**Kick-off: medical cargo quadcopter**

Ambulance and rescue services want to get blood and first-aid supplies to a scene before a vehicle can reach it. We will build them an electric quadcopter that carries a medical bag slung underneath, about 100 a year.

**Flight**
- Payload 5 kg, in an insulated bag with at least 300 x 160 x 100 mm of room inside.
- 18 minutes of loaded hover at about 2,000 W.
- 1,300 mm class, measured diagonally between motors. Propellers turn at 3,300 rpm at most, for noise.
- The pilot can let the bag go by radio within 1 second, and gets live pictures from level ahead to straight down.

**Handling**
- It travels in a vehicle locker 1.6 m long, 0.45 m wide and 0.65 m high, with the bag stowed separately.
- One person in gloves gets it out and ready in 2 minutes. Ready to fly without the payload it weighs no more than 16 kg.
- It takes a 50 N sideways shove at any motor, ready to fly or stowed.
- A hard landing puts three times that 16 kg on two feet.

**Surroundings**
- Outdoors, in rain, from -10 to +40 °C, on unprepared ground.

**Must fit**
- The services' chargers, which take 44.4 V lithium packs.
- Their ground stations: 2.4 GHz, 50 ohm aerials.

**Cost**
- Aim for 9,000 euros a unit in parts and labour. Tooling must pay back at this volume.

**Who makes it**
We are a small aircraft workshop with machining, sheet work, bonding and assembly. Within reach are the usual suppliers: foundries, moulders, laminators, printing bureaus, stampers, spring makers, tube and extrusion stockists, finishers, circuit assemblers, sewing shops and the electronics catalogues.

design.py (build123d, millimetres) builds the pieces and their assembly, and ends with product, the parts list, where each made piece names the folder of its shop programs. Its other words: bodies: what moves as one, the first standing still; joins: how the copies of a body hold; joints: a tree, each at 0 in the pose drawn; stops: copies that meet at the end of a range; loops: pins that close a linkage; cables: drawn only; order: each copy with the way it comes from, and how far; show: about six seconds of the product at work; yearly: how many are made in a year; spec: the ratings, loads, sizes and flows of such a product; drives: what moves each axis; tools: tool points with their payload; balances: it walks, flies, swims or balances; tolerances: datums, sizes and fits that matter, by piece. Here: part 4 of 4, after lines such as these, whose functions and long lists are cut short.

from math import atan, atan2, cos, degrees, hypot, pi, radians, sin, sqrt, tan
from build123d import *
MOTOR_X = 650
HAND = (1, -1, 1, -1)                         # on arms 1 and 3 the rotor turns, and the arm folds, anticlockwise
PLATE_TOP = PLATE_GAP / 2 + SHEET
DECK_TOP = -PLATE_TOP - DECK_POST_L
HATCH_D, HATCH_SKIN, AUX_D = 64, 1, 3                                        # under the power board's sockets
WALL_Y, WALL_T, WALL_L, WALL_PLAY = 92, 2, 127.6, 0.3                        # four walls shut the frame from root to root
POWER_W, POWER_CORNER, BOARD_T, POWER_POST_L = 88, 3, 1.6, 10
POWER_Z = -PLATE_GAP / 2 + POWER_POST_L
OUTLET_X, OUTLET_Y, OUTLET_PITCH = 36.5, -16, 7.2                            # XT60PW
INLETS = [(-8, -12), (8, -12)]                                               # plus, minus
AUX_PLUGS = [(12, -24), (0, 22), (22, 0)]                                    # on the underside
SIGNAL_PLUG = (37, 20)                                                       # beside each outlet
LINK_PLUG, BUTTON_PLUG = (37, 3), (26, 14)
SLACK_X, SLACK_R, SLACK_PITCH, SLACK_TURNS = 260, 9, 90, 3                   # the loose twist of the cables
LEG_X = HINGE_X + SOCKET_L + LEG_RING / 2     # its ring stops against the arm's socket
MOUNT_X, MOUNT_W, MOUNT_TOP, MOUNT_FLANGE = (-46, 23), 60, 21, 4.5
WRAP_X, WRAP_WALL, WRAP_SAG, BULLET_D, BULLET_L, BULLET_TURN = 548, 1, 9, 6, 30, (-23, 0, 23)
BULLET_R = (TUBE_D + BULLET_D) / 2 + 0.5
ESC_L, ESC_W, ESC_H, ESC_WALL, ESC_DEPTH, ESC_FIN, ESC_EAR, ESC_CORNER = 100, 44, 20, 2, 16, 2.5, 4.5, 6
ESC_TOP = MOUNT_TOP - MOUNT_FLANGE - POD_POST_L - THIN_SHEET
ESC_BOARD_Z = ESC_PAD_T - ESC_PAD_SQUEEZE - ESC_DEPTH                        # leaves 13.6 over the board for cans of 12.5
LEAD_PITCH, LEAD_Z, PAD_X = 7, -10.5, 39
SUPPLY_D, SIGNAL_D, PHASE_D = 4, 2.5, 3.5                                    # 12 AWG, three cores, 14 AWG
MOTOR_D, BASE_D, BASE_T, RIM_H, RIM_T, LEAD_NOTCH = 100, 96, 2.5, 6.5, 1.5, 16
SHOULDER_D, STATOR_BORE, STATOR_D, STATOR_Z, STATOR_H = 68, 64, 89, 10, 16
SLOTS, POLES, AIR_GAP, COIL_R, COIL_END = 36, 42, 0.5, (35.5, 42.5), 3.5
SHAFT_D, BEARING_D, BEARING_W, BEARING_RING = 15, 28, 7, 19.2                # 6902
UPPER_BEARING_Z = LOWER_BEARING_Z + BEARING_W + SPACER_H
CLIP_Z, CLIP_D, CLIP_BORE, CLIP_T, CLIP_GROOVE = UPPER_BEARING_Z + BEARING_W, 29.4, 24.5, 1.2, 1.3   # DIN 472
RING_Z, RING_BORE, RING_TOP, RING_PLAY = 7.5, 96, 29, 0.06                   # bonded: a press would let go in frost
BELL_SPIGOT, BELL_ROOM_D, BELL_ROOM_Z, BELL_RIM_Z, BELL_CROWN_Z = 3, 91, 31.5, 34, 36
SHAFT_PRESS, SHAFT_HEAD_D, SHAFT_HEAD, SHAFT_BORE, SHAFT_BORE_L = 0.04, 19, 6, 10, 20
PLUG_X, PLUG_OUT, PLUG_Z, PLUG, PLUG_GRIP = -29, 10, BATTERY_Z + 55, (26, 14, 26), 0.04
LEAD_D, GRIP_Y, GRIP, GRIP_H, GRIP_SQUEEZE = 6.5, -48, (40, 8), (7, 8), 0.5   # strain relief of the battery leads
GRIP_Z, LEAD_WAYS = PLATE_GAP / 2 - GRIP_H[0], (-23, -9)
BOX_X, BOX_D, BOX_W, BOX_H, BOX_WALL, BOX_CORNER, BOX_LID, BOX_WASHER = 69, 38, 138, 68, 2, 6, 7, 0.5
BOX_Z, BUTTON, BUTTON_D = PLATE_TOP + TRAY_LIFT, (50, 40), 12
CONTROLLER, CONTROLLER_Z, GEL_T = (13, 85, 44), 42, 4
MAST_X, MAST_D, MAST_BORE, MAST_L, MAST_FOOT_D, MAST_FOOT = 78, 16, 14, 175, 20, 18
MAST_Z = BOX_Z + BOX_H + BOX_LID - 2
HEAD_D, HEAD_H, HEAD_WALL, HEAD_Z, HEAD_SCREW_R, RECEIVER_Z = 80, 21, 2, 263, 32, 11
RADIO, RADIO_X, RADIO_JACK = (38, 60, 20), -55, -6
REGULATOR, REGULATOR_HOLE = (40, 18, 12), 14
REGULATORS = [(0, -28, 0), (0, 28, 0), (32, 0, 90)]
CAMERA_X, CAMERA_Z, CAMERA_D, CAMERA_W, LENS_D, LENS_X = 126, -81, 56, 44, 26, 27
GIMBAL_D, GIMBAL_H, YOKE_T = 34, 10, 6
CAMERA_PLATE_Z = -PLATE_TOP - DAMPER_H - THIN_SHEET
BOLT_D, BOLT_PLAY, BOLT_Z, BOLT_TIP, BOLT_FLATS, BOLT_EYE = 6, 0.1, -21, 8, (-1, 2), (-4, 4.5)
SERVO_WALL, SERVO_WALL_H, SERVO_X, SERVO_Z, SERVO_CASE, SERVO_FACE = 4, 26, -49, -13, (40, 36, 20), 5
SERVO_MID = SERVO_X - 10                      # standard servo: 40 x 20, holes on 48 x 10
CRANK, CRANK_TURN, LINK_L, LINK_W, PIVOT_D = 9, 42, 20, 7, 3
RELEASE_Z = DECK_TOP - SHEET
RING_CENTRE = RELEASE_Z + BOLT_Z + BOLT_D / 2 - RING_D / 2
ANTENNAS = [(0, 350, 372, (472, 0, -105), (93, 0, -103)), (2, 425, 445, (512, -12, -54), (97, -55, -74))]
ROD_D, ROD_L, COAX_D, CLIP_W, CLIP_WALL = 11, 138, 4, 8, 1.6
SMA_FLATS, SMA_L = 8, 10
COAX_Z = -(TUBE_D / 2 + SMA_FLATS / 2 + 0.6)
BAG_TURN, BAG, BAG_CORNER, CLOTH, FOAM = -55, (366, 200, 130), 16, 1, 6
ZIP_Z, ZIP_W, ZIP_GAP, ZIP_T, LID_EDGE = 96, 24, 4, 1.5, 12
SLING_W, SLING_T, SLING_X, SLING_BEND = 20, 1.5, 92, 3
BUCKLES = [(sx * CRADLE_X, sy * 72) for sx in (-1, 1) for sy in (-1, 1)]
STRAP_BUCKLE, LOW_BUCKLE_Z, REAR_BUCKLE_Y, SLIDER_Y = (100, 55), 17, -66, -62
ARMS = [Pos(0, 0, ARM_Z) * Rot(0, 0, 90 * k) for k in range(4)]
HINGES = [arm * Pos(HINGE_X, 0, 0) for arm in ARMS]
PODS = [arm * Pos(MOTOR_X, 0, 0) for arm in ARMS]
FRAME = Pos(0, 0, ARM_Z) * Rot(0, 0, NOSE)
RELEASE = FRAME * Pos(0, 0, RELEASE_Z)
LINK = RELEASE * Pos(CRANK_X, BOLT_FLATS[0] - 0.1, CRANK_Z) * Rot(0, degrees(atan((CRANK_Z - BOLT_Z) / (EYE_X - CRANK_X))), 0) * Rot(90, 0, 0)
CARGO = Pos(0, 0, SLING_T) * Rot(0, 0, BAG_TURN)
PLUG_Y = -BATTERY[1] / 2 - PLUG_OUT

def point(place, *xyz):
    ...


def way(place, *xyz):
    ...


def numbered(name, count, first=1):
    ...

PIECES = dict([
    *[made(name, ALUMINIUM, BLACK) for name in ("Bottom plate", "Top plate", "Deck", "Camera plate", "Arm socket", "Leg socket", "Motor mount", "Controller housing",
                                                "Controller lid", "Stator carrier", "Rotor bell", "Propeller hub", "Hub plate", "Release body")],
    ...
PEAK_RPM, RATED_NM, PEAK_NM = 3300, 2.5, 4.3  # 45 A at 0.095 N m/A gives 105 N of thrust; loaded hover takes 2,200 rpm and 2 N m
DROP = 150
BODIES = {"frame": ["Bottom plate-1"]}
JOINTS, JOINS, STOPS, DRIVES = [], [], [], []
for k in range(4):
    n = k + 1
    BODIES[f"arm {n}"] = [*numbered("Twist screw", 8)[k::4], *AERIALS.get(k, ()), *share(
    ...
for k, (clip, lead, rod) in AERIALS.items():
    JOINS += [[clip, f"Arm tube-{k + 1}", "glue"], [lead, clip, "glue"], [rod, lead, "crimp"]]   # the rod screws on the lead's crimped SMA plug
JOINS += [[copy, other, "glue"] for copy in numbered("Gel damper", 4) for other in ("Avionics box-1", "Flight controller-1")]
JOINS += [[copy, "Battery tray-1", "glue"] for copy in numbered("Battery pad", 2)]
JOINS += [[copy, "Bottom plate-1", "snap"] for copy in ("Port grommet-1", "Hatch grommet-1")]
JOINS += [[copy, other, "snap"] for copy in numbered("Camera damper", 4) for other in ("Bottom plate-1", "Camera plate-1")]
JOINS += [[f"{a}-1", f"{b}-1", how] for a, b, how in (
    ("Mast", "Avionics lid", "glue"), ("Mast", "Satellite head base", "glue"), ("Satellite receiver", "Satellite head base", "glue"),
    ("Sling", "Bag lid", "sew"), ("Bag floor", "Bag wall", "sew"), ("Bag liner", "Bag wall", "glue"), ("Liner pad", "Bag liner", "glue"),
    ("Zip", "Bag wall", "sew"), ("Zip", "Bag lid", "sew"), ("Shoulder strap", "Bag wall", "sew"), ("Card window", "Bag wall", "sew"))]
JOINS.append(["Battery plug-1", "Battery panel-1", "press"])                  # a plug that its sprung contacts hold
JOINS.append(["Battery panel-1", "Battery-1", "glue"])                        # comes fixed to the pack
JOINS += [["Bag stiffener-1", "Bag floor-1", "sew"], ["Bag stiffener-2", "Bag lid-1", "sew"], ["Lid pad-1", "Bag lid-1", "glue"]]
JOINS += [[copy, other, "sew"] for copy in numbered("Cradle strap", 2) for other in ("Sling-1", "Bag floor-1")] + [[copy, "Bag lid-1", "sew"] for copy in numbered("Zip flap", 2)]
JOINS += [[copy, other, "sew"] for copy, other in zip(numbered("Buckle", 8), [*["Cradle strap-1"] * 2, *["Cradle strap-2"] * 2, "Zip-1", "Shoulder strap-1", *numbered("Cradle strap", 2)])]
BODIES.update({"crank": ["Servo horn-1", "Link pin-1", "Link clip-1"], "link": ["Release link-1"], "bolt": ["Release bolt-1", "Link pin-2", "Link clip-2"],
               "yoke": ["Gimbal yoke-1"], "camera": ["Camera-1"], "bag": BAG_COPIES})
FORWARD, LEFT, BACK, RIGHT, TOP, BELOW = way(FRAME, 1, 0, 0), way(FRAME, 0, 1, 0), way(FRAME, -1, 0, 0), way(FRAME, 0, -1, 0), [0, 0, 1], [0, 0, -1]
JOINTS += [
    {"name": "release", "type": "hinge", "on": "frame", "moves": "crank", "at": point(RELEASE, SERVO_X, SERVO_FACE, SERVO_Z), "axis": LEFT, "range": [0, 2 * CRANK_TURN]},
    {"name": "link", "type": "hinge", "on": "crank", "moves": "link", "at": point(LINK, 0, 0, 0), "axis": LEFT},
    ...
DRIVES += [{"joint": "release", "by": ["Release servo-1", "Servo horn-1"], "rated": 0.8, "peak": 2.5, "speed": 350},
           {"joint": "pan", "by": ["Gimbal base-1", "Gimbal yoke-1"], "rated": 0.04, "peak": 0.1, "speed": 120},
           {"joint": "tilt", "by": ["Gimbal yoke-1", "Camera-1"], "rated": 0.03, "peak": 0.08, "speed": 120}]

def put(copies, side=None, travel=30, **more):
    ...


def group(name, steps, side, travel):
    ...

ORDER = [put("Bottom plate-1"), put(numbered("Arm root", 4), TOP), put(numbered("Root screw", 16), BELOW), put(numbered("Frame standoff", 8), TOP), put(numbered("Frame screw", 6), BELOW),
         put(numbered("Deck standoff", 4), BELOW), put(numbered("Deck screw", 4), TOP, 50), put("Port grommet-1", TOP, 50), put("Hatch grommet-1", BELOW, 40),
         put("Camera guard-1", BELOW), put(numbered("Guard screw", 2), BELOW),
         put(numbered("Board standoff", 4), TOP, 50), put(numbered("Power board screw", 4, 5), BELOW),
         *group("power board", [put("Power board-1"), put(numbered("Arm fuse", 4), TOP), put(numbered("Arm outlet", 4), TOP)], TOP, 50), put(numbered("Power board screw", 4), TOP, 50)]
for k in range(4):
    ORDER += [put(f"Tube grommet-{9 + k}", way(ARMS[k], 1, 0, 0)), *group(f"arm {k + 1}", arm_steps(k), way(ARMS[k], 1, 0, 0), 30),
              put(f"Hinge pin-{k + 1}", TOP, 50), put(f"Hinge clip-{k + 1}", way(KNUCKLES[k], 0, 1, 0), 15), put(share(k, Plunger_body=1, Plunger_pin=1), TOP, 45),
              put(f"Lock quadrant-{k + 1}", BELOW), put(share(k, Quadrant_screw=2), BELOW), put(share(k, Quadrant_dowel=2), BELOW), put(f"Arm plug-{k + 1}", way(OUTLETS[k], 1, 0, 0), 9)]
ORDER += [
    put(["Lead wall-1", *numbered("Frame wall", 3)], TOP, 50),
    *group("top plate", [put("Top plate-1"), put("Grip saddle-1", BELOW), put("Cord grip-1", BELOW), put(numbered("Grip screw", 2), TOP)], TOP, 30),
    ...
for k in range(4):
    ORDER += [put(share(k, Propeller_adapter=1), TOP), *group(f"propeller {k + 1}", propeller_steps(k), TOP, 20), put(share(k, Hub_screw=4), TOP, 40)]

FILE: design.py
ORDER += [
    put(["Battery-1", "Battery panel-1"], path=[[0, 0, 35], way(FRAME, -15, 0, 0), [0, 0, 250]]), put("Battery strap-1", in_place="threaded"), put("Battery plug-1", BELOW, 12),
    {"group": "bag", "steps": [
        put("Bag wall-1"), put("Bag floor-1", BELOW), put("Bag liner-1", TOP, 140), put("Bag stiffener-1", TOP, 140), put("Liner pad-1", TOP, 140),
        *group("bag lid", [put("Bag lid-1"), put("Bag stiffener-2", BELOW, 40), put("Lid pad-1", BELOW, 40)], TOP, 40), put("Zip-1", TOP, 60),
        put(["Zip flap-1", "Shoulder strap-1"], way(CARGO, 0, -1, 0)), put("Zip flap-2", way(CARGO, 0, 1, 0)), put("Card window-1", way(CARGO, 1, 0, 0)),
        put("Load ring-1", TOP), put("Sling-1", in_place="threaded"), put(numbered("Cradle strap", 2), in_place="wound"),
        put(numbered("Buckle", 4), TOP), put("Buckle-5", way(CARGO, -1, 0, 0)), put(numbered("Buckle", 3, 6), way(CARGO, 0, -1, 0))]},
    put("@bag", BELOW, 40), put("Release bolt-1", path=[way(FRAME, 42, 0, 0), way(FRAME, 0, 120, 0)]), put("Link pin-2", RIGHT, 12), put("Link clip-2", way(LINK, 0, -1, 0), 12)]


# ---------------------------------------------------------------- cables
# Rails
#   44.4 V (36 to 50.4), 48 A in hover, 180 A peak: battery, its switch, anti-spark plug, 8 AWG pair, shunt on the power board.
#     Each speed controller: 50 A fuse on the power board, XT60 outlet, 12 AWG pair through root and tube, 45 A peak; it makes its own 12 V and 3.3 V.
#     Its shunt holds it to 45 A, its comparator cuts each pulse at 49 A, and a thermistor takes the limit down when it is hot.
#     Each motor: three 14 AWG phases from its controller through bullet connectors. No brake or encoder: the phase voltages give the angle.
#   5 V 3 A: regulator 1, from a fused socket of the power board: flight controller, satellite receiver, arming line.
#   5 V 3 A: regulator 2, fused: release servo, and the flight controller's second supply.
#   12 V 3 A: regulator 3, fused: radio and gimbal camera, whose motors and encoders are wired inside it.
# Signals
#   Flight controller to power board: four throttle lines, current and voltage. Power board to each controller: throttle, arming line, ground.
#   The arming button carries the arming line of all four controllers: open, it stops their 12 V gate supply and leaves navigation live.
#     It is set with the rotors at rest. They are started and stopped by radio, and the flight controller pulls the same line low to cut them from afar.
#   Flight controller to receiver (in the mast), radio, servo and camera. Camera to radio: video, by a screened lead. Radio to both antennas by coaxial lead.
RED, DARK, GREY = "#b3261a rubber", "black rubber", "dark grey rubber"
X, Y, Z, NX, NY, NZ = (1, 0, 0), (0, 1, 0), (0, 0, 1), (-1, 0, 0), (0, -1, 0), (0, 0, -1)


def run(body, place, *stations):
    """Stations of a cable, each a point and its direction in one place."""
    return [[body, point(place, *spot), way(place, *Vector(heading).normalized())] for spot, heading in stations]


def cable(d, finish, *runs):
    return {"d": d, "finish": finish, "through": [station for part in runs for station in part]}


def service_loop(k, side, z):
    """From an outlet round to the root, in an S that leaves room to draw the plug."""
    first, second = LOOP_R + side, LOOP_R - side
    centre, last = Vector(OUTLET_X + 24, OUTLET_Y + LOOP_R, z), Vector(65.3, 42.3, z)
    left = [(tuple(centre + Vector(0, -first).rotate(Axis.Z, turn)), tuple(Vector(X).rotate(Axis.Z, turn))) for turn in (0, 68, 135)]
    right = [(tuple(last + Vector(0, second - 1).rotate(Axis.Z, turn)), tuple(Vector(X).rotate(Axis.Z, turn))) for turn in (135, 45)]
    return run("frame", FRAME * Rot(0, 0, 90 * k), *left, *right)


def across_the_hinge(k, y=0, z=0):
    return run("frame", HINGES[k], ((-40, y, z), X), ((-18, y, z), X)) + run(f"arm {k + 1}", HINGES[k], ((18, y, z), X), ((55, y, z), X))


def down_the_arm(k, y, z, to_y):
    """Across the hinge in the braid, along the tube in a loose twist, which pays out 45 mm where the folding arm takes 21, then out of its end and round into the controller."""
    bundle = (BUNDLE * y, BUNDLE * z)
    lead_z, board_z = ESC_TOP + LEAD_Z, ESC_TOP + ESC_BOARD_Z + BOARD_T
    twist = [((SLACK_X + SLACK_PITCH * n / 4, SLACK_R * cos(a), SLACK_R * sin(a)), (SLACK_PITCH / 2 / pi, -SLACK_R * sin(a), SLACK_R * cos(a)))
             for n in range(4 * SLACK_TURNS + 1) for a in [atan2(z, y) + n * pi / 2]]
    return across_the_hinge(k, *bundle) + run(f"arm {k + 1}", ARMS[k], *twist, ((MOTOR_X - 15, y, z), X)) + run(
        f"arm {k + 1}", PODS[k], ((40, y, 2), X), ((65, to_y, -22), NZ), ((ESC_L / 2 + 1, to_y, lead_z), NX), ((ESC_L / 2 - 3, to_y, lead_z), NX), ((PAD_X - 2, to_y, board_z + 2), NX))


def round_the_tube(k, y, end_turn, reach):
    """A phase lead from the winding, over the wrap and round the tube to its connector."""
    start, r = WRAP_X - BULLET_L / 2, BULLET_R + 0.5
    coil = [((start - reach * sin(radians(t)), r * sin(radians(a)), r * cos(radians(a))),
             (-reach * cos(radians(t)), radians(end_turn) / 2 * sin(radians(t)) * r * cos(radians(a)), -radians(end_turn) / 2 * sin(radians(t)) * r * sin(radians(a))))
            for t in (45, 90, 135) for a in [end_turn * (1 - cos(radians(t))) / 2]]
    end = (start, BULLET_R * sin(radians(end_turn)), BULLET_R * cos(radians(end_turn)))
    high = MOUNT_TOP + (BASE_T + RIM_H) / 2
    return run(f"arm {k + 1}", ARMS[k], ((MOTOR_X - COIL_R[0] - 3, y, high), NX), ((MOTOR_X - 70, y, high), NX), ((start + 2, y, r), NX), *coil, (end, X))


LOOP_R, BUNDLE, BRAID_D = 17, 0.56, 11
WIRE_Z, BOARD_TOP = POWER_Z + BOARD_T + 4.1, POWER_Z + BOARD_T
CABLES = []

for k in range(4):
    CABLES.append(cable(BRAID_D, DARK, across_the_hinge(k)))                  # a stiff braided sleeve, which pushes the leads back into the tube
    for side, finish in ((-1, RED), (1, DARK)):
        CABLES.append(cable(SUPPLY_D, finish, service_loop(k, side * OUTLET_PITCH / 2, WIRE_Z)[:-1], run("frame", ARMS[k], ((80, -side * 3.6, -4), X)), down_the_arm(k, -side * 3.6, -4, -side * LEAD_PITCH)))
    CABLES.append(cable(SIGNAL_D, GREY, run("frame", FRAME * Rot(0, 0, 90 * k), ((*SIGNAL_PLUG, BOARD_TOP + 0.5), Z), ((SIGNAL_PLUG[0] - 2, SIGNAL_PLUG[1] + 12, 8), (-0.1, 1, 0.2))),
                        run("frame", ARMS[k], ((80, 0, 3), X)), down_the_arm(k, 0, 3, 0)))
    for y, end_turn, reach, to_y in ((4, 157, 20, LEAD_PITCH), (0, 180, 25, 0), (-4, -157, 20, -LEAD_PITCH)):
        CABLES.append(cable(PHASE_D, DARK, round_the_tube(k, y, end_turn, reach)))
        out = (WRAP_X + BULLET_L / 2, BULLET_R * sin(radians(end_turn)), BULLET_R * cos(radians(end_turn)))
        CABLES.append(cable(PHASE_D, DARK, run(f"arm {k + 1}", ARMS[k], (out, X)), run(
            f"arm {k + 1}", PODS[k], ((-ESC_L / 2 - 4, to_y, ESC_TOP + LEAD_Z), X), ((3 - ESC_L / 2, to_y, ESC_TOP + LEAD_Z), X), ((2 - PAD_X, to_y, ESC_TOP + ESC_BOARD_Z + BOARD_T + 1.75), X))))
for dx, way_x, (x, y), finish in zip((-6, 6), LEAD_WAYS, INLETS, (RED, DARK)):
    CABLES.append(cable(LEAD_D, finish, run("frame", FRAME, ((PLUG_X + dx, PLUG_Y, PLUG_Z - PLUG[2]), NZ), ((PLUG_X + dx + 2, PLUG_Y - 1, 40), (0.2, 0, -1)), ((way_x, -WALL_Y - WALL_T, GRIP_Z), Y),
                                            ((way_x, WALL_T - WALL_Y, GRIP_Z), Y), ((x, GRIP_Y - GRIP[1] / 2, GRIP_Z), Y), ((x, GRIP_Y + GRIP[1] / 2, GRIP_Z), Y), ((x, y, BOARD_TOP), NZ))))
for (x, y), (to_x, to_y, _) in zip(AUX_PLUGS, REGULATORS):
    CABLES.append(cable(AUX_D, RED, run("frame", FRAME, ((x, y, POWER_Z), NZ), ((x, y, -PLATE_TOP - HATCH_SKIN), NZ), ((x if to_y else to_x - 8, to_y * 0.8, DECK_TOP + REGULATOR[2]), NZ))))
GIMBAL_Z = CAMERA_PLATE_Z - GIMBAL_H / 2
UNDER, FC_X, FC_Z = DECK_TOP + 6, BOX_X - BOX_D / 2 + BOX_WALL + GEL_T + CONTROLLER[0] / 2, BOX_Z + CONTROLLER_Z - CONTROLLER[2] / 2
for y, stations in (
        (-14, [((20, -28, UNDER), X), ((48, -26, UNDER), (1, 0.4, 0))]),                                                                  # 5 V
        (14, [((20, 28, UNDER), X), ((48, 26, UNDER), (1, -0.4, 0))]),                                                                    # second 5 V
        (-9, [((RADIO_X + RADIO[0] / 2, -13, UNDER), X), ((15, -14, UNDER + 9), X), ((48, -12, UNDER + 10), X)]),                         # radio
        (9, [((SERVO_MID + 20, 34, RELEASE_Z + SERVO_Z), X), ((44, 22, RELEASE_Z - 12), (1, -0.2, 0)), ((FC_X + 2, 12, DECK_TOP + 5), Z)])):  # servo
    CABLES.append(cable(2.5, GREY, run("frame", FRAME, *stations, ((FC_X, y, -PLATE_TOP + 2), Z), ((FC_X, y, FC_Z), Z))))
CABLES += [
    cable(2.5, GREY, run("frame", FRAME, ((*LINK_PLUG, BOARD_TOP + 0.5), Z), ((50, 3, 6), (1, 0, 0.3)), ((FC_X, 3, PLATE_TOP), Z), ((FC_X, 3, FC_Z), Z))),
    cable(2, RED, run("frame", FRAME, ((*BUTTON_PLUG, BOARD_TOP + 0.5), Z), ((48, 12, 10), X), ((72, 12, 28), (0.1, 0.3, 1)), ((70, 34, 38), (-0.4, 1, 0.2)), ((59, 50, 54), Z),
                      ((BOX_X + BOX_D / 2 - 18, BUTTON[0], BOX_Z + BUTTON[1]), X))),
    cable(2.5, GREY, run("frame", FRAME, ((FC_X + CONTROLLER[0] / 2, 7, FC_Z + 35), X), ((MAST_X, 2, FC_Z + 49), (0, -0.15, 1)), ((MAST_X, 0, MAST_Z + 30), Z), ((MAST_X, 0, HEAD_Z + RECEIVER_Z), Z))),
    cable(2.5, GREY, run("frame", FRAME, ((FC_X, -3, FC_Z), NZ), ((FC_X + 4, -3, -PLATE_TOP), NZ), ((85, -3, GIMBAL_Z), X), ((CAMERA_X - GIMBAL_D / 2, -3, GIMBAL_Z), X))),
    cable(2.5, RED, run("frame", FRAME, ((41, 3, UNDER), X), ((85, 3, GIMBAL_Z), X), ((CAMERA_X - GIMBAL_D / 2, 3, GIMBAL_Z), X))),
    cable(2.5, RED, run("frame", FRAME, ((23, 0, UNDER), NX), ((RADIO_X + RADIO[0] / 2, 0, UNDER), NX))),
    cable(2.5, RED, run("frame", FRAME, ((8, 37, UNDER), Y), ((0, 54, DECK_TOP - 2), (-0.7, 0, -1)), ((-20, 42, RELEASE_Z + SERVO_Z), (-1, -0.5, 0)), ((SERVO_MID + 20, 38, RELEASE_Z + SERVO_Z), NX)))]
JACK = (RADIO_X + RADIO_JACK, RADIO[1] / 2 + 8, DECK_TOP + RADIO[2] / 2)
for (k, clip, *_), lead_out in zip(ANTENNAS, ([(JACK, Y), ((-35, 60, JACK[2]), X), ((45, 62, JACK[2]), (1, 0.3, 0))], [((JACK[0], -JACK[1], JACK[2]), NY)])):
    CABLES.append(cable(3, DARK, run("frame", FRAME, *lead_out), run("frame", ARMS[k], ((120, 14, -38), (1, 0.1, 0))),
                        run(f"arm {k + 1}", ARMS[k], ((LEG_X - 22, 21, -18), (1, 0, 0.15)), ((LEG_X + 22, 20, -15), (1, -0.2, 0)), ((clip - 2 * CLIP_W - SMA_L, 0, COAX_Z), X))))
for x, y in BUCKLES:                          # cords that steady the bag
    top = Vector(point(FRAME, 0, 14 if y > 0 else -14, RING_CENTRE - 11))
    low = Vector(point(CARGO, x * 0.92, y * 0.92, BAG[2] + 2 * SLING_T + 7))
    CABLES.append(cable(3, DARK, run("bag", Pos(), (tuple(low), tuple(top - low)), (tuple(top), tuple(top - low)))))
CABLES.append(cable(2, DARK, run("bag", CARGO * Pos(BAG[0] / 2 + 5, SLIDER_Y, ZIP_Z),                                                      # the zip's pull
                                 ((0, 9, 4), (0, 1, 1)), ((0, 28, 18), Y), ((0, 37, -4), NZ), ((0, 18, -38), (0, -1, -0.6)), ((0, -2, -24), Z), ((0, 0, -4), Z))))
CABLES.append(cable(2.5, GREY, run("frame", FRAME, ((RADIO_X + RADIO[0] / 2, 13, UNDER), X), ((15, 10, UNDER + 9), (1, -0.3, 0)), ((48, 0, UNDER + 10), X),   # the camera's video lead
                                   ((85, 0, GIMBAL_Z), X), ((CAMERA_X - GIMBAL_D / 2, 0, GIMBAL_Z), X))))


def spin(turns):
    return {f"rotor {k + 1}": 360 * turns * hand for k, hand in enumerate(HAND)}


product = {
    "name": "Cargo quadcopter with a slung medical bag",
    "yearly": 100,
    "pieces": PIECES,
    "bodies": BODIES,
    "joins": JOINS,
    "joints": JOINTS,
    "stops": STOPS,
    "loops": [{"between": ["link", "bolt"], "at": point(LINK, LINK_L, 0, 0), "axis": LEFT}],
    "drives": DRIVES,
    "tolerances": {
        "Rotor bell": {"features": [{"at": [0, 0, BELL_ROOM_Z], "d": SHAFT_D - SHAFT_PRESS, "size": "H6"}, {"at": [(RING_BORE - RING_PLAY) / 2, 0, RING_TOP - 1], "size": "h7"}]},
        "Rotor shaft": {"features": [{"at": [SHAFT_D / 2, 0, CLIP_Z], "size": "js5"}]},
        "Flux ring": {"features": [{"at": [RING_BORE / 2, 0, STATOR_H], "size": "H7"}]},
        "Stator carrier": {"features": [{"at": [0, 0, UPPER_BEARING_Z], "d": BEARING_D, "size": "H7"}]},
        "together": [["Arm socket", "Lock quadrant"]]},
    "tools": [{"on": "Release body-1", "at": point(RELEASE, 0, 0, BOLT_Z), "payload_kg": 5}],
    "balances": True,
    "cables": CABLES,
    "order": ORDER,
    "show": [{"move": {**spin(3), "pan": 40}, "seconds": 1.5, "steady": True},
             {"move": {**spin(6), "pan": 0, "tilt": 70}, "seconds": 1.5, "steady": True},
             {"move": {**spin(8), "release": 2 * CRANK_TURN}, "seconds": 1, "steady": True},
             {"move": {**spin(9), "drop": DROP}, "seconds": 0.6, "steady": True},
             {"move": {**spin(12), "tilt": 0}, "seconds": 1.4, "steady": True}],
    "spec": {"grams": 14400, "volts": 44.4, "watts": 2150, "run_hours": 0.3, "rpm": PEAK_RPM, "use": "vehicle, outdoor"},
}
